**Background**

Electrical contractors and line crews often have to take a branch off a heavy insulated cable that is already in place, in a wiring gutter or on an outdoor service drop. Cutting and stripping the through cable means an outage and a splice. They need an insulation piercing tap connector: an insulated clamp that joins a branch cable (the tap) to an uncut through cable (the run) with no stripping. We expect to sell 20,000 a year.

**Goals**

- Take a run of 300 to 500 kcmil, 14.5 to 20.7 mm over the strands and up to 27 mm over the insulation.
- Take a tap of 250 to 500 kcmil, 13.2 to 20.7 mm over the strands. Any pairing must work, in copper or aluminium, through 1.5 to 3.5 mm of insulation.
- Carry 430 A at 600 V, 60 Hz.
- Go over the run from the side without being taken apart. The run may be live; the tap carries no load during fitting.
- Let the tap enter from either end, and cover its cut end.

**Constraints**

- Crews carry sockets up to 7/8 in and a 450 mm torque wrench. The pull on it must not exceed 250 N.
- At least 9 mm of creepage between live metal and any metal that the installer can touch.
- The sides must stay closed on every pair of cables.
- Closed and empty, with every part in place: at most 105 mm wide, 90 mm long along the cables and 160 mm high.
- At most 1.3 kg, since only the cables carry it.
- Outdoor use from -30 to 90 °C. Rain must not collect inside. It will not be submerged.
- No retightening during its life.

# The design

**What the cables ask for**

The two cables can differ by 20.7 - 13.2 = 7.5 mm over the strands, so the clamp has to close askew and still press on both. It must also gape 27 mm at one side, yet stay closed there once clamped. I take 5 kN on each row of teeth as the force that cuts the insulation and holds the contact; samples must prove it. With four rows on each face of each cable, that is 20 kN a cable and 40 kN in all.

**One bolt between two cables**

Two bolts outside the cables would halve the load on each. But the one beside the run would bar its way in from the side, and would have to come out first. I put a single bolt midway between cables 49 mm apart. The thickest cables then leave 22 mm between them.

A 1/2-13 bolt makes 40 kN from 102 N m (102 / (0.2 x 0.0127)), which is 227 N on the wrench. Its stress is 40,000 / 91.5 = 437 MPa, and grade 8 yields at 896. A 3/8 in bolt, with 50 mm², would work at 800 MPa; a heavy hex 5/8 in bolt needs a larger socket than 7/8 in.

**Opening far enough without losing the nut**

The side walls overlap by 31 mm when shut, so a 27 mm gap takes 58 mm of travel. With an ordinary nut the bolt would have to be 147 mm long. With 19.5 mm of head and cover below it and 2 mm of cover above, that makes 169 mm, over the limit of 160.

Instead the nut has a sleeve, 16.5 mm in diameter and 33 mm long, that reaches down into the upper half. A standard 4-1/2 in bolt then serves, and the nut leaves it only at 61.8 mm. The sleeve's weakest section is above the thread, where the bore is 13.3 mm: 40,000 / 74.9 = 534 MPa. The nut is 23MnB4, hardened to suit the bolt.

**Teeth and copper bridges**

Each blade bridges both cables, with three teeth at each end. The outer teeth stand 1.6 mm further out than the middle one. At their 5 mm pitch, the surface of a 20.7 mm conductor falls away by 1.3 mm and that of a 13.2 mm one by 2.3, so all three bite at both ends of the range. The middle teeth stand 5.3 to 6.4 mm out of the grooves, enough for 3.5 mm of insulation and a bite into the strands.

There are eight blades of 4 mm tinned copper, four in each half. At the bridges' narrowest section, about 11.4 mm deep, 430 A gives 430 / (8 x 4 x 11.4) = 1.2 A/mm². At the flats of the 24 tips on each cable it is 430 / (24 x 0.6 x 4) = 7.5. Current is not what sets their number; bending is.

**Steel to share the bending**

Each half is a beam, pressed at its middle by the bolt and at its ends by the cables: 20 kN x 24.5 mm = 490 N m. Four blades, 22.4 mm deep under the bolt, have a section modulus of 1,340 mm³. Alone they would reach 366 MPa, and hard-rolled copper yields at 345.

So an 8 mm plate of hardened 42CrMo4 lies behind them and spreads the load. I estimate 210 to 230 MPa in the copper under the bolt, and 620 to 720 MPa in the plate beside its slot. Two blades a half would leave the plate at least 260 N m, or about 930 MPa, with the copper at yield. A third pair, with a wall beside it, would add 11 mm and make the body 92 mm long, over the limit of 90.

**Rocking on unequal cables**

The extreme pair tilts one half against the other by up to 10 degrees: 7.5 mm over 49 mm is 8.7, and the teeth bite deeper into the smaller cable. Both plates are peaked, with slopes of 5 degrees, so each half can rock 5 degrees under its washer. The ridge has a radius of 34 mm centred close to the parting plane, where the half guides the bolt, so the load stays near the bolt's axis as the half rocks. Slots in the plates and widened bores give bolt and sleeve room to swing.

**Halves that stay shut**

Both halves are flame-retardant PA6-GF30. Each has a 2.4 mm skirt on one side and a 1.3 mm fin on the other, and each fin slides inside the opposite skirt. On the most unequal pair they still overlap by about 15 mm.

The bolt must stay dead while the blades are live. Two shields hang from the upper half into a well in the lower one. The way from blade to bolt round a shield's edge is 4.9 + 6.5 = 11.4 mm. Between blades and plate lies a 3.5 mm nylon floor.

Thin tabs close both ends of the tap groove. The installer snaps out the one where the tap enters; the other covers its cut end. The side cores that notch the tabs leave two holes of nearly 4 mm in the upper half's wall, and on most taps the lower skirt doesn't reach over them. A nylon plug, flush with the wall, closes each. Grease on the teeth seals the punctures.

Drains in the lower half and a weep hole in the lower cap let rain out. In the upper half's back, the gaps of about 2 mm at the ends of the plate have no drain and would hold a little water. Silicone sealant fills them, and also the narrow slits along the plate's sides, which drain into them.

**Holding the pull as nylon creeps**

The blade backs press on about 4 x 4 x 62 = 990 mm² of floor, or 40 MPa on average, and nylon creeps under that. Two conical washers, rim to rim under the bolt's head, give 1.9 mm of spring travel. They need a flat seat, so a 6.35 mm washer lies between them and the plate's ridge. I estimate that 32 kN remains after 0.35 mm of creep and settling. That is 4 kN on each row of teeth, below the 5 I count on, and about 3 kN where the torque gives 25% less force. Unless samples hold their contact at 3 kN, the springs need more travel.

**Making and assembling**

At 20,000 a year the halves are injection moulded. The tools open along the bolt, so most walls have 0.75 degrees of draft and hollows open to the land or the back; only the notches in the tabs need side cores. The plugs are moulded in the same nylon. Blades and plates come from progressive dies. The nut is cold formed and tapped, and the soft TPE caps are moulded. Bolt and washers are bought.

Blades and plates are pressed into the halves and the teeth greased. The plugs are pressed in with a dab of silicone sealant, which also fills the gaps round the upper plate. The bolt, in its head cap, stands head down. Conical washers, thick washer, lower half, upper half, washer, nut and cap follow from above.

**Check against the brief**

- Cable range: met in geometry; piercing and contact resistance to be tested, on copper and aluminium.
- 430 A: not shown yet. The bridges carry 1.2 A/mm², but the tips 7.5; temperature rise and the insulation at 600 V to be tested.
- Side entry: met, but only just. The gap is 27 mm for a 27 mm cable, with 3.8 mm of thread left. Rocking the halves helps.
- Tap from either end, cut end covered: met; the force that snaps a tab is to be tested.
- Wrench: met, 7/8 in hexes and 227 N.
- Creepage: met, about 11 mm, or 10 with the halves tilted.
- Closed sides: met. The walls overlap by about 15 mm at worst, and plugs close the two holes that the side cores leave.
- Size: met, 92.4 x 81.4 x 141 mm.
- Mass: met, 1.18 kg, of which blades and plates are more than half.
- Rain: the lower half and its cap have drains, and sealant fills the gaps round the upper plate; to be tested.
- -30 to 90 °C without retightening: to be tested, above all the creep of the floor at 90 °C and the contact at 3 kN a row.

The tightest stress is in the copper beside the teeth, estimated at up to 310 MPa against 345. But force set by torque scatters by some 25%, and 310 x 1.25 = 388 MPa is past yield. This stays open: before release the blades must become deeper beside the teeth, for which 19 mm of height, 0.12 kg and 3.8 mm of thread are left. Each millimetre added to both halves takes 2 mm of that thread, so more than 1.9 mm needs a longer sleeve or bolt. The same scatter puts up to 900 MPa in the plate and 670 in the nut's sleeve, so both must be hardened to yield above that.

design.py (build123d, millimetres) builds the pieces and their assembly, and ends with product, the parts list, where each made piece names the folder of its shop programs. Its other words: bodies: what moves as one, the first standing still; joins: how the copies of a body hold; joints: a tree, each at 0 in the pose drawn; loose: taken away before the rest moves; stops: copies that meet at the end of a range; followers: pushed along until they touch; order: each copy with the way it comes from, and how far; show: about six seconds of the product at work; stands: false if it is held, hung or bolted down; comes_out: pulls right out; yearly: how many are made in a year; spec: the ratings, loads, sizes and flows of such a product; tools: tool points with their payload; fills: oil, gas, sand, potting or vacuum in a vessel, not drawn.

FILE: design.py
"""Insulation piercing tap connector: one bolt, run 300-500 kcmil, tap 250-500 kcmil, 600 V, 430 A."""
from functools import cache
from math import cos, radians, tan

from build123d import *


# Body halves. Each is built with its back up, its land at z = 0, its skirt at +x and its fin at -x.
WIDTH, LENGTH, PEAK = 92, 81, 33.5
SLOPE, RIDGE_R = 5, 34  # the peaked back, which the plates follow; its ridge is curved about the land, where a half rocks
END_R, EDGE_R = 9, 2
FIN_SHOULDER, SKIRT_SHOULDER = 11, 8
DRAFT = 0.75
WALL, SIDE, RIB, CORNER_R = 4, 2.4, 2.4, 1
SKIRT_DROP, FIN_DROP = 15, 16
FIN, PLAY = 1.3, 1.2  # the fin slides inside the skirt of the other half
SKIRT_LEAD, FIN_LEAD = (0.9, 8), (0.5, 3)  # bevels, across and along, that lead the tips past each other and let the halves tilt
SLOT_X, SLOT_TOP = 37, 18.5  # room for that fin, also at full tilt
FIN_LAND, FIN_GROOVE, FIN_ROOT = -9, (-25, 9.3), -1  # each groove: edge of the land, crown, outer end
SKIRT_LAND, SKIRT_GROOVE, SKIRT_ROOT = 6, (22.5, 10.5), 4
FIN_HEEL = -39.5, 1.5  # a bevel leads from the groove to the fin
SKIRT_X = WIDTH / 2 - SIDE
FIN_X = SKIRT_X - PLAY
FOOT = -25  # below the longest wall
GATE_W, GATE_H = 4, 2.4  # pad on the rear face where the gate is cut off

# Pressure plates and their recesses
PLATE_L, PLATE_W, PLATE_PROUD = 62, 43.5, 1
PLATE_T, PLATE_SLOT = 8, (23.5, 17.2)  # the slot lets each half rock 5 degrees on unequal cables
RECESS_L, RECESS_W = 66, 43.5
CRUSH, CRUSH_AT, CRUSH_R, CRUSH_H = 0.2, (20, 15), 1.5, 3.5  # two crush ribs a side centre and hold a plate
CHANNEL_Z = PEAK - 4  # a channel runs from side to side of the lower half
PLATE_RISE = PLATE_T / cos(radians(SLOPE))
RECESS_Z = PEAK + PLATE_PROUD - PLATE_RISE
FLOOR = 3.5  # nylon between plate and blades
CEILING = RECESS_Z - FLOOR

# Contact blades: each bridges both cables, with a row of three chisel teeth at each end
PAIR_Y, CABLE_X = 17, 24.5
BLADE_T, DIVIDER = 4, 1.5  # they stand in pairs, to bear the clamp force, with a wall between
PAIR_W = 2 * BLADE_T + DIVIDER
BLADE_YS = [s * PAIR_Y + k * (BLADE_T + DIVIDER) / 2 for s in (-1, 1) for k in (-1, 1)]
TIP_Z, TIP_W = 4, 0.6  # the middle tooth, and the flat on each tip
TOOTH_PITCH, CRADLE = 5, 1.6  # the outer two stand further out, so that all bite strands of 13.2 to 20.7 (250 to 500 kcmil)
GULLET, ROOT_R = (3.3, 8.3), 1  # where two flanks meet, from the middle tip; rounded, the teeth are 5 high
BELLY, WAIST = (9, 0.5), (16, 6)  # the bridge is deepest under the bolt, where it bends most
BLADE_L, HEEL_Z = 69, 10
GRIP, SEAT = 0.08, 6  # interference of a blade, and the depth of slot that grips it
BARB, BARB_L, BARB_Z = 0.5, 3, 14  # a barb at each end bites into the slot

# Inside the halves
HOLDER, LINER = 3.5, 2  # walls outside and inside a pair of blades
CAGE_Y, WELL_Y = PAIR_Y + PAIR_W / 2 + HOLDER, PAIR_Y - PAIR_W / 2 - LINER
WELL_X = 14  # the shields swing in it as the halves tilt
SADDLE_X, SADDLE_Y = 12, 29.5
GUIDE_D, GUIDE_Y = 13.3, 3.6  # each half guides the bolt at its land, so that the load stays on the bolt's axis
BORE_W, POCKET = 13.7, (23.5, 17.8)  # toward the backs, the bolt and the nut's sleeve have room to swing across the cables
INNER_X = 10.5  # what crosses the land stays clear of the thickest cables
SHIELD_Y, SHIELD_DROP = 7.4, 20  # a shield on each side parts the bolt from the blades
GUIDE_PLAY = 0.7  # of the shields in the well of the lower half
LEAD, LEAD_H = (2.5, 0.8), 4  # bevels, along x and y, on shields, barriers and the mouth of the well
TAB_X, TAB_Y, TAB_DROP = (-39.8, -6), 31.3, 22
TAB_T, TAB_ROOT, TAB_DRAFT = 1.2, 12, 0.5
NOTCH, NOTCH_Z, NOTCH_CORE = 0.4, 10.7, 3  # across the tab's outer face, so that a thumb snaps it inward
PLUG_L = 2  # a plug closes the hole that each side core leaves in the wall, and ends short of the tab
TAB_GAP, LIP_X = 1.3, -38.2  # pushed outward by the tap, the tab lies against a lip on the fin and against the barrier
BARRIER_Y = TAB_Y + TAB_T / 2 + TAB_GAP, LENGTH / 2 - WALL - 1.1  # a barrier shuts each end between the cables
DRAIN_L, DRAIN_W = 8, 3

# Bolt and nut: 1/2-13 UNC (ASME B1.1), with 7/8 in hexes (ASME B18.2, heavy series)
THREAD, PITCH, BOLT_L, POINT = 12.7, 25.4 / 13, 114.3, 1
HEX, HEX_CORNERS, HEX_EDGE, HEAD_H, NUT_H = 22.2, 25.2, 1, 7.9, 25.4
COLLAR_D, COLLAR_H, COLLAR_EDGE, NECK_R = 28, 5.5, 1, 0.4
SLEEVE_D, SLEEVE_L = 16.5, 33  # the nut reaches down into the upper half, and stays on while the side opens for the run
NUT_BORE, THREAD_L = 13.3, 25
WASHER_D, WASHER_BORE, WASHER_T = 38.1, 17.5, 2.5
THICK_D, THICK_BORE, THICK_T = 34.9, 13.5, 6.35  # a flat seat for the conical washers on the lower ridge
CONE_D, CONE_BORE, CONE_T, CONE_H = 29, 13, 3, 3.95  # DIN 6796-12 at its free height; two follow up creep and settling
CAP_D, CAP_H, HEAD_CAP_H, CAP_CONE, CAP_EDGE = 27, 27.5, 16.5, 3, 0.5
CAP_WALL, CAP_DRAFT, CAP_BORE_DRAFT = 1.9, 0.5, 1
WEEP_D, WEEP_X = 2, 3  # drains the lower cap
MOUTH = 27  # the side opens for the thickest run, over its insulation
STROKE = SKIRT_DROP + FIN_DROP + MOUTH

# Heights from the land
PLATE_TOP = PEAK + PLATE_PROUD - RIDGE_R * (1 / cos(radians(SLOPE)) - 1)
WASHER_TOP = PLATE_TOP + WASHER_T
CONE_Z = PLATE_TOP + THICK_T + CONE_H  # where the rims of the conical washers meet
HEAD_Z = CONE_Z + CONE_H
LAND = HEAD_Z + HEAD_CAP_H + CAP_CONE  # above the floor


def lean(z, draft=DRAFT):
    return z * tan(radians(draft))


def fall(x):
    return abs(x) * tan(radians(SLOPE))


def tapered(x0, x1, y0, y1, z0=FOOT, z1=PEAK + 2, grows=False, draft=DRAFT):
    """A block that has these sizes at z = 0, and narrows or grows upward by the draft."""
    more = 2 * lean(z0 if grows else -z0, draft)
    with BuildPart() as block:
        with BuildSketch(Plane.XY.offset(z0)):
            with Locations(((x0 + x1) / 2, (y0 + y1) / 2)):
                Rectangle(abs(x1 - x0) + more, abs(y1 - y0) + more)
        extrude(amount=z1 - z0, taper=-draft if grows else draft)
    return block.part


def gable(peak, left=-WIDTH, right=WIDTH, left_r=0, right_r=0):
    """All that lies under a peaked face and between two drafted sides, drawn along the cables."""
    ridge = RIDGE_R - (PEAK + PLATE_PROUD - peak)
    with BuildPart() as prism:
        with BuildSketch(Plane.XZ):
            Polygon((-WIDTH, FOOT), (WIDTH, FOOT), (WIDTH, peak - fall(WIDTH)), (0, peak), (-WIDTH, peak - fall(WIDTH)), align=None)
            fillet(vertices().sort_by(Axis.Y)[-1], ridge)
        extrude(amount=LENGTH, both=True)
        add(tapered(left, right, -0.6 * LENGTH, 0.6 * LENGTH), mode=Mode.INTERSECT)
        for side, r in (0, left_r), (-1, right_r):
            if r:
                fillet(faces().sort_by(Axis.X)[side].edges().sort_by(Axis.Z)[-1], r)
    return prism.part


@cache
def hull(side=0, wall=0):
    """The outside of a half; with side and wall, the room inside it."""
    with BuildPart() as solid:
        add(tapered(-WIDTH / 2, WIDTH / 2 - side, wall - LENGTH / 2, LENGTH / 2 - wall))
        add(gable(PEAK - wall), mode=Mode.INTERSECT)
        fillet([e for e in edges() if e.center().Z > SLOT_TOP and abs(e.tangent_at().X) > 0.9], END_R - wall)
        if side:
            add(gable(PEAK - wall, right=SKIRT_X, right_r=SKIRT_SHOULDER - side), mode=Mode.INTERSECT)
        else:
            fillet(faces().sort_by(Axis.X)[-1].edges().sort_by(Axis.Z)[1:], EDGE_R)
            with Locations((0, LENGTH / 2 + lean(FIN_DROP), 0)):
                Box(GATE_W + 1, 1, GATE_H, align=(Align.CENTER, Align.MAX, Align.MIN))
        add(gable(PEAK - wall, left=side - FIN_X, left_r=FIN_SHOULDER - side), mode=Mode.INTERSECT)
    return solid.part


@cache
def jaw_gap():
    """All that lies below the land, the two cable grooves, the slot and the bevelled tips of skirt and fin."""
    fin = [(FIN - FIN_X + lean(z), z) for z in (FIN_ROOT, -FIN_DROP)]
    fin += [(out - FIN_X + lean(z), z) for out, z in ((FIN_LEAD[0], -FIN_DROP), (0, FIN_LEAD[1] - FIN_DROP))]
    slot = [(out + SKIRT_X - lean(z), z) for out, z in ((SKIRT_LEAD[0], -SKIRT_DROP), (0, SKIRT_LEAD[1] - SKIRT_DROP), (0, SLOT_TOP))]
    slot += [(SLOT_X + lean(z), z) for z in (SLOT_TOP, SKIRT_ROOT)]
    with BuildPart() as gap:
        with BuildSketch(Plane.XZ):
            with BuildLine():
                Polyline(FIN_HEEL, *fin, (-WIDTH, fin[-1][1]), (-WIDTH, 2 * FOOT), (WIDTH, 2 * FOOT), (WIDTH, -SKIRT_DROP), *slot)
                ThreePointArc(slot[-1], SKIRT_GROOVE, (SKIRT_LAND, 0))
                Line((SKIRT_LAND, 0), (FIN_LAND, 0))
                ThreePointArc((FIN_LAND, 0), FIN_GROOVE, FIN_HEEL)
            make_face()
        extrude(amount=LENGTH, both=True)
    return gap.part


@cache
def upper_gap():
    """The same for the upper half, whose land is wider where shields and barriers hang from it."""
    with BuildPart() as gap:
        add(jaw_gap())
        for y0, y1 in (-WELL_Y, WELL_Y), BARRIER_Y, (-y for y in BARRIER_Y):
            add(tapered(-INNER_X, INNER_X, y0, y1, z0=0, grows=True), mode=Mode.SUBTRACT)
    return gap.part


def coring(*spans):
    """The hollows of a half: a pocket at each end, and between them a cage with a slot for each blade and a pocket over each span."""
    seat = CEILING - SEAT
    with BuildPart() as pockets:
        for x0, x1 in spans:
            add(tapered(x0, x1, -WELL_Y, WELL_Y))
        add(gable(CEILING), mode=Mode.INTERSECT)
        walls = [f for f in faces() if abs(f.normal_at().Z) < 0.1]
        fillet({e for f in walls for e in f.edges() if e.center().Z > FOOT + 1}, CORNER_R)
    with BuildPart() as slots:  # a drafted mouth leads to a straight seat
        with BuildSketch(Plane.XY.offset(seat)) as section:
            with Locations([(0, y) for y in BLADE_YS]):
                Rectangle(BLADE_L - GRIP, BLADE_T - GRIP)
        extrude(amount=SEAT)
        extrude(section.sketch, amount=FOOT - seat, taper=-DRAFT)
        add(gable(CEILING), mode=Mode.INTERSECT)
    with BuildPart() as hollows:
        add(hull(SIDE, WALL))
        add(tapered(-SLOT_X, SLOT_X, -CAGE_Y, CAGE_Y, grows=True), mode=Mode.SUBTRACT)
        add([pockets.part, slots.part])
    return hollows.part


def recess(length=RECESS_L, floor=RECESS_Z):
    """The seat of a pressure plate, or the channel."""
    with BuildPart() as pocket:
        add(tapered(-length / 2, length / 2, -RECESS_W / 2, RECESS_W / 2, z0=0, grows=True))
        add(gable(floor, right=WIDTH / 2, right_r=SKIRT_SHOULDER), mode=Mode.SUBTRACT)
    return pocket.part


def crush_ribs():
    out = CRUSH_R - CRUSH
    with BuildPart() as ribs:
        for x, y in (CRUSH_AT[0], PLATE_W / 2 + out), (PLATE_L / 2 + out, CRUSH_AT[1]):
            with Locations((0, 0, RECESS_Z - fall(x + 2 * CRUSH_R))), GridLocations(2 * x, 2 * y, 2, 2):
                Cone(CRUSH_R, out, CRUSH_H, align=(Align.CENTER, Align.CENTER, Align.MIN))
    return ribs.part


@cache
def upper_outside():
    with BuildPart() as outside:
        add(hull())
        add(gable(PEAK, right=WIDTH / 2, right_r=SKIRT_SHOULDER), mode=Mode.INTERSECT)
        add(recess(), mode=Mode.SUBTRACT)
        add(crush_ribs())
        for z, size in (RIB, (PLATE_SLOT[1], PLATE_SLOT[1])), (RECESS_Z + 1, POCKET):  # for the nut's sleeve
            with BuildSketch(Plane.XY.offset(z)):
                RectangleRounded(*size, 2 * CORNER_R)
        loft(mode=Mode.SUBTRACT)
    return outside.part


@cache
def lower_outside():
    with BuildPart() as outside:
        add(hull())
        add(recess(2 * WIDTH, CHANNEL_Z), mode=Mode.SUBTRACT)
        add(recess(), mode=Mode.SUBTRACT)
        add(crush_ribs())
        with BuildPart(mode=Mode.SUBTRACT):  # grooves and saddles are cored from the back, so that they hold no rain
            for s in 1, -1:
                add(tapered(s * (WELL_X + RIB), s * BLADE_L / 2, -WELL_Y, WELL_Y, z0=0, grows=True))
                for x0, x1 in (SIDE + 1 - FIN_X, -SADDLE_X - RIB), (SADDLE_X + RIB, BLADE_L / 2):
                    add(tapered(x0, x1, s * (CAGE_Y - 0.5), s * (SADDLE_Y - RIB), z0=0, grows=True))
            add(Pos(0, 0, HOLDER) * jaw_gap(), mode=Mode.SUBTRACT)
        with BuildPart(mode=Mode.SUBTRACT):  # the bolt runs in a vee at each side
            with BuildSketch():
                RegularPolygon(GUIDE_D / 2, 6, major_radius=False)
            extrude(amount=PEAK, taper=-SLOPE)
            add(tapered(-WELL_X, WELL_X, -BORE_W / 2, BORE_W / 2, z0=0, grows=True), mode=Mode.INTERSECT)
    return outside.part


def tongue(y0, y1, drop):
    """A wall that hangs from the land; its tip is bevelled at the sides and on the outer face."""
    with BuildPart() as wall:
        for z, (narrower, thinner) in (0, (0, 0)), (LEAD_H - drop, (0, 0)), (-drop, LEAD):
            with BuildSketch(Plane.XY.offset(z)):
                with Locations((0, (y0 + y1 - thinner) / 2)):
                    Rectangle(2 * (INNER_X + lean(z) - narrower), y1 - y0 + 2 * lean(z) - thinner)
        loft(ruled=True)
    return wall.part


@cache
def notches():
    """The notch of each tab. Its side core comes in through the side wall, behind the skirt."""
    half = NOTCH_CORE / 2
    with BuildPart() as cores:
        with BuildSketch(Plane.YZ.offset(TAB_X[1] + TAB_GAP)):
            with Locations((TAB_Y + TAB_T / 2 + lean(NOTCH_Z, TAB_DRAFT) - NOTCH, NOTCH_Z)):
                Polygon((0, NOTCH / 2), (0, -NOTCH / 2), (3 * NOTCH, -half), (NOTCH_CORE, -half), (NOTCH_CORE, half), (3 * NOTCH, half), align=None)
        extrude(amount=-WIDTH, taper=-TAB_DRAFT)
        mirror(about=Plane.XZ)
    return cores.part


def make_upper_body():
    near, far = BARRIER_Y
    with BuildPart() as ribs:  # in the pocket at each end
        add(tapered(-RIB / 2, RIB / 2, WELL_Y + PAIR_W + HOLDER, far, grows=True))
        add(tapered(-WIDTH, TAB_X[1], TAB_Y - TAB_T, near, z0=TAB_ROOT, grows=True))  # carries the tab
        for x0, x1 in (-WIDTH, LIP_X), (-INNER_X, INNER_X):  # carry lip and barrier
            add(tapered(x0, x1, near, LENGTH, grows=True))
        mirror(about=Plane.XZ)
    with BuildPart() as reliefs:  # behind each barrier and beside each tab
        add(tapered(RIB - INNER_X, INNER_X - RIB, far, LENGTH))
        add(hull(SIDE, RIB), mode=Mode.INTERSECT)
        add(tapered(FIN - FIN_X, LIP_X, 2 * TAB_Y - near, near, z1=TAB_ROOT))
        mirror(about=Plane.XZ)
    with BuildPart() as walls:  # a tab closes each end of the tap groove; the installer snaps out the one where the tap enters
        add(tapered(*TAB_X, TAB_Y - TAB_T / 2, TAB_Y + TAB_T / 2, z0=-TAB_DROP, z1=TAB_ROOT + 1, grows=True, draft=TAB_DRAFT))
        add(tapered(FIN / 2 - FIN_X, LIP_X, near, far, z0=FIN_LEAD[1] - FIN_DROP, z1=TAB_ROOT, grows=True))  # lip
        add(tongue(near, far, TAB_DROP))  # barrier
        add(tongue(SHIELD_Y, WELL_Y - GUIDE_PLAY, SHIELD_DROP))  # shield
        mirror(about=Plane.XZ)
    with BuildPart() as body:
        add(upper_outside())
        with BuildPart(mode=Mode.SUBTRACT):
            add(coring((-SLOT_X - 1, -WELL_X), (WELL_X, BLADE_L / 2)))
            add(ribs.part, mode=Mode.SUBTRACT)
        add([upper_gap(), reliefs.part], mode=Mode.SUBTRACT)
        add(walls.part)
        add(notches(), mode=Mode.SUBTRACT)
        Cylinder(GUIDE_D / 2, 2 * RIB, mode=Mode.SUBTRACT)
    return body.part


def make_plug():
    """It has the taper of a notch's side core, whose hole it closes. Its origin is midway between the two holes."""
    tight = GRIP / 2 / tan(radians(TAB_DRAFT))  # cut from the core so much further out, it is a press fit
    with BuildPart() as plug:
        add(Pos(tight, 0, -NOTCH_Z) * notches())
        with Locations((lean(NOTCH_Z) - FIN_X, 0, 0)):  # flush with the wall
            Box(PLUG_L, LENGTH, LENGTH, align=(Align.MIN, Align.MIN, Align.CENTER), mode=Mode.INTERSECT)
    return plug.part


def make_lower_body():
    with BuildPart() as body:
        add(lower_outside())
        with BuildPart(mode=Mode.SUBTRACT):
            add(coring((-WELL_X, WELL_X)))
            for z, wider in (0, LEAD[1]), (LEAD_H, -LEAD[1]):  # the mouth of the well
                with BuildSketch(Plane.XY.offset(z)):
                    Rectangle(2 * (WELL_X - CORNER_R), 2 * (WELL_Y + wider))
            loft()
            with BuildPart(mode=Mode.SUBTRACT):  # the floor of the channel
                add(tapered(-WIDTH, WIDTH, -CAGE_Y, CAGE_Y, grows=True))
                add(gable(CHANNEL_Z - FLOOR, right=SKIRT_X, right_r=SKIRT_SHOULDER - SIDE), mode=Mode.SUBTRACT)
            for s in 1, -1:
                for x0, x1 in (-WIDTH, -SADDLE_X), (SADDLE_X, SLOT_X):  # saddles outside the blades
                    add(tapered(x0, x1, s * (PAIR_Y + PAIR_W / 2 + 1), s * SADDLE_Y, grows=True), mode=Mode.SUBTRACT)
                add(tapered(-WELL_X - 1, WELL_X + 1, s * GUIDE_Y - RIB / 2, s * GUIDE_Y + RIB / 2, grows=True), mode=Mode.SUBTRACT)  # webs that guide the bolt
        add(jaw_gap(), mode=Mode.SUBTRACT)
        for s in 1, -1:  # drains at the lowest point of each end pocket, and of the gutter behind the fin
            add(tapered(-DRAIN_L / 2, DRAIN_L / 2, s * (SADDLE_Y - DRAIN_W), s * SADDLE_Y), mode=Mode.SUBTRACT)
        add(tapered(-SLOT_X - DRAIN_W, -SLOT_X, -DRAIN_L / 2, DRAIN_L / 2, z0=SLOT_TOP - DRAIN_W), mode=Mode.SUBTRACT)
    return body.part


def blade_corners():
    """The outline of a blade as (x, height above the land, radius), anticlockwise."""
    teeth = [(TIP_W / 2, 0, 0), (*GULLET, ROOT_R), *((TOOTH_PITCH + s * TIP_W / 2, -CRADLE, 0) for s in (-1, 1))]
    right = [(*BELLY, BLADE_T / 2), (*WAIST, BLADE_T / 2)]
    right += [(CABLE_X + s * x, TIP_Z + z, r) for s in (-1, 1) for x, z, r in teeth[::s]]
    right += [(BLADE_L / 2, HEEL_Z, BLADE_T / 2), (BLADE_L / 2, BARB_Z, 0), (BLADE_L / 2 + BARB, BARB_Z, 0), (BLADE_L / 2, BARB_Z + BARB_L, 0)]
    back = CEILING + GRIP / 2  # pressed home against the floor of its slot
    right.append((BLADE_L / 2, back - fall(BLADE_L / 2), 1))
    return [*right, (0, back, RIDGE_R - PLATE_RISE - FLOOR), *((-x, z, r) for x, z, r in reversed(right))]


def make_blade():
    corners = blade_corners()
    with BuildPart() as blade:
        with BuildSketch():
            Polygon(*(c[:2] for c in corners), align=None)
            for x, z, r in corners:
                if r:
                    fillet(vertices().sort_by_distance((x, z))[0], r)
        extrude(amount=BLADE_T / 2, both=True)
    return blade.part


def make_plate():
    """Its origin is the sharp peak of its underside."""
    end = Vector(PLATE_L / 2, -fall(PLATE_L / 2))
    top = end + Vector(0, PLATE_T).rotate(Axis.Z, -SLOPE)
    length, width = PLATE_SLOT
    with BuildPart() as plate:
        with BuildSketch(Plane.XZ):
            Polygon((0, 0), (end.X, end.Y), (top.X, top.Y), (0, PLATE_RISE), (-top.X, top.Y), (-end.X, end.Y), align=None)
            for z, r in (0, RIDGE_R - PLATE_T), (PLATE_RISE, RIDGE_R):
                fillet(vertices().sort_by_distance((0, z))[0], r)
        extrude(amount=PLATE_W / 2, both=True)
        for z in -2, PLATE_T:  # the slot is punched flat, so the bend flares it
            with BuildSketch(Plane.XY.offset(z)):
                SlotOverall(length + 2 * lean(z + fall(length / 2) - PLATE_T / 2, SLOPE), width)
        loft(mode=Mode.SUBTRACT)
    return plate.part


def make_bolt():
    """Its origin is under the head."""
    shank, corners = THREAD / 2, HEX_CORNERS / 2
    with BuildPart() as bolt:
        with BuildSketch(Plane.XZ):
            Polygon((0, -BOLT_L), (shank - POINT, -BOLT_L), (shank, POINT - BOLT_L), (shank, 0), (corners, 0),
                    (corners, HEAD_H - HEX_EDGE), (HEX / 2, HEAD_H), (0, HEAD_H), align=None)
        revolve(axis=Axis.Z)
        with BuildSketch():
            RegularPolygon(HEX / 2, 6, major_radius=False)
        extrude(amount=BOLT_L, both=True, mode=Mode.INTERSECT)
    return bolt.part


def make_nut():
    """A cold-formed sleeve nut with a tall hex on a round collar, tapped in the sleeve. Its origin is under the collar."""
    sleeve, collar, corners = SLEEVE_D / 2, COLLAR_D / 2, HEX_CORNERS / 2
    with BuildPart() as nut:
        with BuildSketch(Plane.XZ):
            Polygon((THREAD / 2, -SLEEVE_L), (sleeve - NECK_R, -SLEEVE_L), (sleeve, NECK_R - SLEEVE_L), (sleeve, 0), (collar - COLLAR_EDGE, 0),
                    (collar, COLLAR_EDGE), (collar, COLLAR_H), (corners, COLLAR_H), (corners, NUT_H - HEX_EDGE), (HEX / 2, NUT_H),
                    (NUT_BORE / 2, NUT_H), (NUT_BORE / 2, THREAD_L - SLEEVE_L), (THREAD / 2, THREAD_L - SLEEVE_L), align=None)
            fillet(vertices().sort_by_distance((sleeve, 0))[0], NECK_R)
        revolve(axis=Axis.Z)
        with BuildSketch(Plane.XY.offset(COLLAR_H)):
            Circle(collar)
            RegularPolygon(HEX / 2, 6, major_radius=False, mode=Mode.SUBTRACT)
        extrude(amount=NUT_H, mode=Mode.SUBTRACT)
    return nut.part


def make_washer(d=WASHER_D, bore=WASHER_BORE, t=WASHER_T, cone=0):
    """With cone, its inner edge stands so much higher than its rim."""
    with BuildPart() as washer:
        with BuildSketch(Plane.XZ):
            Polygon((bore / 2, cone), (d / 2, 0), (d / 2, t), (bore / 2, t + cone), align=None)
        revolve(axis=Axis.Z)
    return washer.part


def cap_form(height, wall=0, draft=CAP_DRAFT):
    """The outside of a cap; with wall, its bore."""
    r, h = CAP_D / 2 - wall, height - wall
    with BuildPart() as form:
        with BuildSketch(Plane.XZ):
            Polygon((0, 0), (r, 0), (r - lean(h, draft), h), (0, h + CAP_CONE), align=None)
            fillet(vertices().sort_by_distance((r, h))[0], CAP_EDGE)
        revolve(axis=Axis.Z)
    return form.part


def make_cap(height=CAP_H):
    """A soft cover that stretches over the corners of a hex."""
    with BuildPart() as cap:
        add(cap_form(height))
        add(cap_form(height, CAP_WALL, CAP_BORE_DRAFT), mode=Mode.SUBTRACT)
    return cap.part


def make_head_cap():
    with BuildPart() as cap:
        add(make_cap(HEAD_CAP_H))
        with Locations((WEEP_X, 0, HEAD_CAP_H)):
            Hole(WEEP_D / 2)
    return cap.part


if __name__ == "__main__":
    upper = Location((0, 0, LAND))
    lower = upper * Rotation(0, 180, 0)
    blade, plate, plug, cone = make_blade(), make_plate(), make_plug(), make_washer(CONE_D, CONE_BORE, CONE_T, CONE_H - CONE_T)
    assembly = Compound(children=[
        upper * make_upper_body(),  # Upper body-1
        lower * make_lower_body(),  # Lower body-1
        *[half * Location((0, y, 0), (90, 0, 0)) * blade for half in (upper, lower) for y in BLADE_YS],  # Blade
        *[half * Location((0, 0, RECESS_Z)) * plate for half in (upper, lower)],  # Pressure plate
        *[upper * Location((0, 0, NOTCH_Z), (turn, 0, 0)) * plug for turn in (0, 180)],  # Plug
        upper * Location((0, 0, PLATE_TOP)) * make_washer(),  # Washer-1
        upper * Location((0, 0, WASHER_TOP)) * make_nut(),  # Nut-1
        upper * Location((0, 0, WASHER_TOP + COLLAR_H)) * make_cap(),  # Cap-1
        lower * Location((0, 0, PLATE_TOP)) * make_washer(THICK_D, THICK_BORE, THICK_T),  # Thick washer-1
        *[lower * Location((0, 0, CONE_Z), (turn, 0, 0)) * cone for turn in (180, 0)],  # Conical washer
        lower * Location((0, 0, HEAD_Z)) * make_bolt(),  # Bolt-1
        lower * Location((0, 0, HEAD_Z)) * make_head_cap(),  # Head cap-1
    ])

NUT_RUN = BOLT_L + SLEEVE_L - HEAD_Z - WASHER_TOP  # until the nut comes off
DEGREES = 360 / PITCH  # of the nut, for each mm
TORQUE, CLAMP = 102, 40000  # N m from the installer's wrench (75 ft lb), and N in the bolt
UP, DOWN, CENTRE = [0, 0, 1], [0, 0, -1], [0, 0, LAND]
UPPER_BLADES, LOWER_BLADES = ([f"Blade-{first + k}" for k in range(len(BLADE_YS))] for first in (1, 1 + len(BLADE_YS)))

product = {
    "name": "Insulation piercing tap connector",
    "yearly": 20000,
    "pieces": {
        "Upper body": {"folder": "upper_body", "material": "PA6-GF30 V0", "finish": "black plastic"},
        "Lower body": {"folder": "lower_body", "material": "PA6-GF30 V0", "finish": "black plastic"},
        "Blade": {"folder": "blade", "material": "copper ETP", "finish": "tin"},  # hard-rolled C11000-H08, yield 345 MPa
        "Pressure plate": {"folder": "pressure_plate", "material": "alloy steel 42CrMo4", "finish": "blackened steel"},
        "Plug": {"folder": "plug", "material": "PA6-GF30 V0", "finish": "black plastic"},
        "Nut": {"folder": "nut", "material": "bolt steel 23MnB4", "finish": "blackened steel",
                "threads": [{"male": False, "d": THREAD, "pitch": PITCH, "from": [0, 0, -SLEEVE_L], "to": [0, 0, THREAD_L - SLEEVE_L]}]},
        "Cap": {"folder": "cap", "material": "TPE", "finish": "black plastic"},  # Shore 70 A
        "Head cap": {"folder": "head_cap", "material": "TPE", "finish": "black plastic"},
        "Bolt": {"bought": "heavy hex tap bolt 1/2-13 UNC x 4-1/2 in, grade 8, zinc flake", "material": "bolt steel 23MnB4", "finish": "zinc steel", "grams": 115,
                 "threads": [{"male": True, "d": THREAD, "pitch": PITCH, "from": [0, 0, -BOLT_L], "to": [0, 0, -2 * PITCH]}]},
        "Washer": {"bought": "hardened washer 5/8 x 1-1/2 x 0.1 in, black zinc flake", "material": "steel C45", "finish": "blackened steel", "grams": 18},
        "Thick washer": {"bought": "hardened extra thick washer 1/2 x 1-3/8 x 1/4 in, black zinc flake", "material": "steel C45", "finish": "blackened steel", "grams": 40},
        "Conical washer": {"bought": "conical spring washer DIN 6796-12, zinc flake", "material": "spring steel", "finish": "zinc steel", "grams": 12},
    },
    "bodies": {
        "upper jaw": ["Upper body-1", *UPPER_BLADES, "Pressure plate-1", "Plug-1", "Plug-2", "Washer-1"],
        "nut": ["Nut-1"],
        "bolt": ["Bolt-1", "Conical washer-1", "Conical washer-2", "Thick washer-1"],
        "lower jaw": ["Lower body-1", *LOWER_BLADES, "Pressure plate-2"],
        "nut cap": ["Cap-1"],
        "head cap": ["Head cap-1"],
    },
    "joins": [*([copy, "Upper body-1", "press"] for copy in (*UPPER_BLADES, "Pressure plate-1", "Plug-1", "Plug-2")),  # barbs, crush ribs and tapers hold them
              *([copy, "Lower body-1", "press"] for copy in (*LOWER_BLADES, "Pressure plate-2")),
              ["Thick washer-1", "Conical washer-1", "rests"], ["Conical washer-1", "Conical washer-2", "rests"], ["Conical washer-2", "Bolt-1", "rests"]],
    "joints": [
        {"name": "nut", "type": "hinge", "on": "upper jaw", "moves": "nut", "at": CENTRE, "axis": UP},
        {"name": "nut cap", "type": "slide", "on": "nut", "moves": "nut cap", "at": CENTRE, "axis": UP, "range": [0, 35], "loose": True},
        {"name": "head cap", "type": "slide", "on": "bolt", "moves": "head cap", "at": CENTRE, "axis": DOWN, "range": [0, 20], "loose": True},
        {"name": "bolt", "type": "screw", "on": "nut", "moves": "bolt", "at": CENTRE, "axis": DOWN, "pitch": PITCH,
         "range": [0, NUT_RUN * DEGREES], "comes_out": True},
        # The jaw also tilts, by up to 10 degrees on unequal cables
        {"name": "jaw", "type": "slide", "on": "upper jaw", "moves": "lower jaw", "at": CENTRE, "axis": DOWN, "range": [0, NUT_RUN]},
    ],
    "followers": [{"joint": "jaw", "between": ["Pressure plate-2", "Thick washer-1"], "toward": 1}],
    "stops": [{"joint": "jaw", "at": 0, "between": ["Lower body-1", "Upper body-1"]}],  # when empty; in use the cables stop it
    "order": [  # built up on the bolt, which stands head down in a nest
        {"put": ["Head cap-1"]},
        {"put": ["Bolt-1"], "from": UP, "travel": 20},
        *({"put": [washer], "from": UP, "travel": 120} for washer in ("Conical washer-2", "Conical washer-1", "Thick washer-1")),
        {"group": "lower", "steps": [{"put": ["Lower body-1"]}, {"put": LOWER_BLADES, "from": UP, "travel": 50},
                                     {"put": ["Pressure plate-2"], "from": DOWN, "travel": 20}]},
        {"put": ["@lower"], "from": UP, "travel": 110},
        {"group": "upper", "steps": [{"put": ["Upper body-1"]}, {"put": UPPER_BLADES, "from": DOWN, "travel": 50},
                                     {"put": ["Pressure plate-1"], "from": UP, "travel": 20},  # silicone sealant then fills the gaps round it
                                     {"put": ["Plug-1", "Plug-2"], "from": [-1, 0, 0], "travel": 10}]},
        {"put": ["@upper"], "from": UP, "travel": 95},
        {"put": ["Washer-1"], "from": UP, "travel": 40},
        {"put": ["Nut-1"], "from": UP, "travel": 70},
        {"put": ["Cap-1"], "from": UP, "travel": 35},
    ],
    "show": [
        {"move": {"nut cap": 30, "head cap": 15}, "seconds": 0.6},
        {"move": {"nut": STROKE * DEGREES, "bolt": STROKE * DEGREES}, "seconds": 2.6},  # the head is held, the nut turned
        {"move": {"nut": 0, "bolt": 0}, "seconds": 2.6},
        {"move": {"nut cap": 0, "head cap": 0}, "seconds": 0.6},
    ],
    "fills": [{"in": body, "of": "silicone grease", "litres": 0.008} for body in ("Upper body-1", "Lower body-1")],  # it buries the teeth
    "stands": False,  # it hangs on its cables
    "spec": {"volts": 600, "amps": 430, "hz": 60, "ka": 20, "watts_lost": 4, "size": [92.1, 81, 141], "grams": 1180,
             "use": "outdoor", "celsius": [-30, 90],
             "mates": [["Blade-1", "run cable 300-500 kcmil"], ["Blade-1", "tap cable 250-500 kcmil"]],
             "swap": {"pull": [-1, 0, 0], "grip": "Lower body-1", "release": "bolt", "live": True, "tools": True},
             # 227 N on a torque wrench of 450 mm, with a second wrench on the other hex
             "work": [{"drive": "bolt", "by": "arm", "out": "jaw", "travel": STROKE, "newtons": CLAMP, "rated": 1000 * TORQUE}],
             "loads": [{"joint": "bolt", "newton_metres": TORQUE},
                       *({"on": blade, "newtons": CLAMP / (2 * len(BLADE_YS)), "way": [0, 0, s], "at": [x, y, LAND + s * TIP_Z]}  # on each row of teeth
                         for blades, s in ((UPPER_BLADES, 1), (LOWER_BLADES, -1)) for blade, y in zip(blades, BLADE_YS) for x in (-CABLE_X, CABLE_X))]},
}
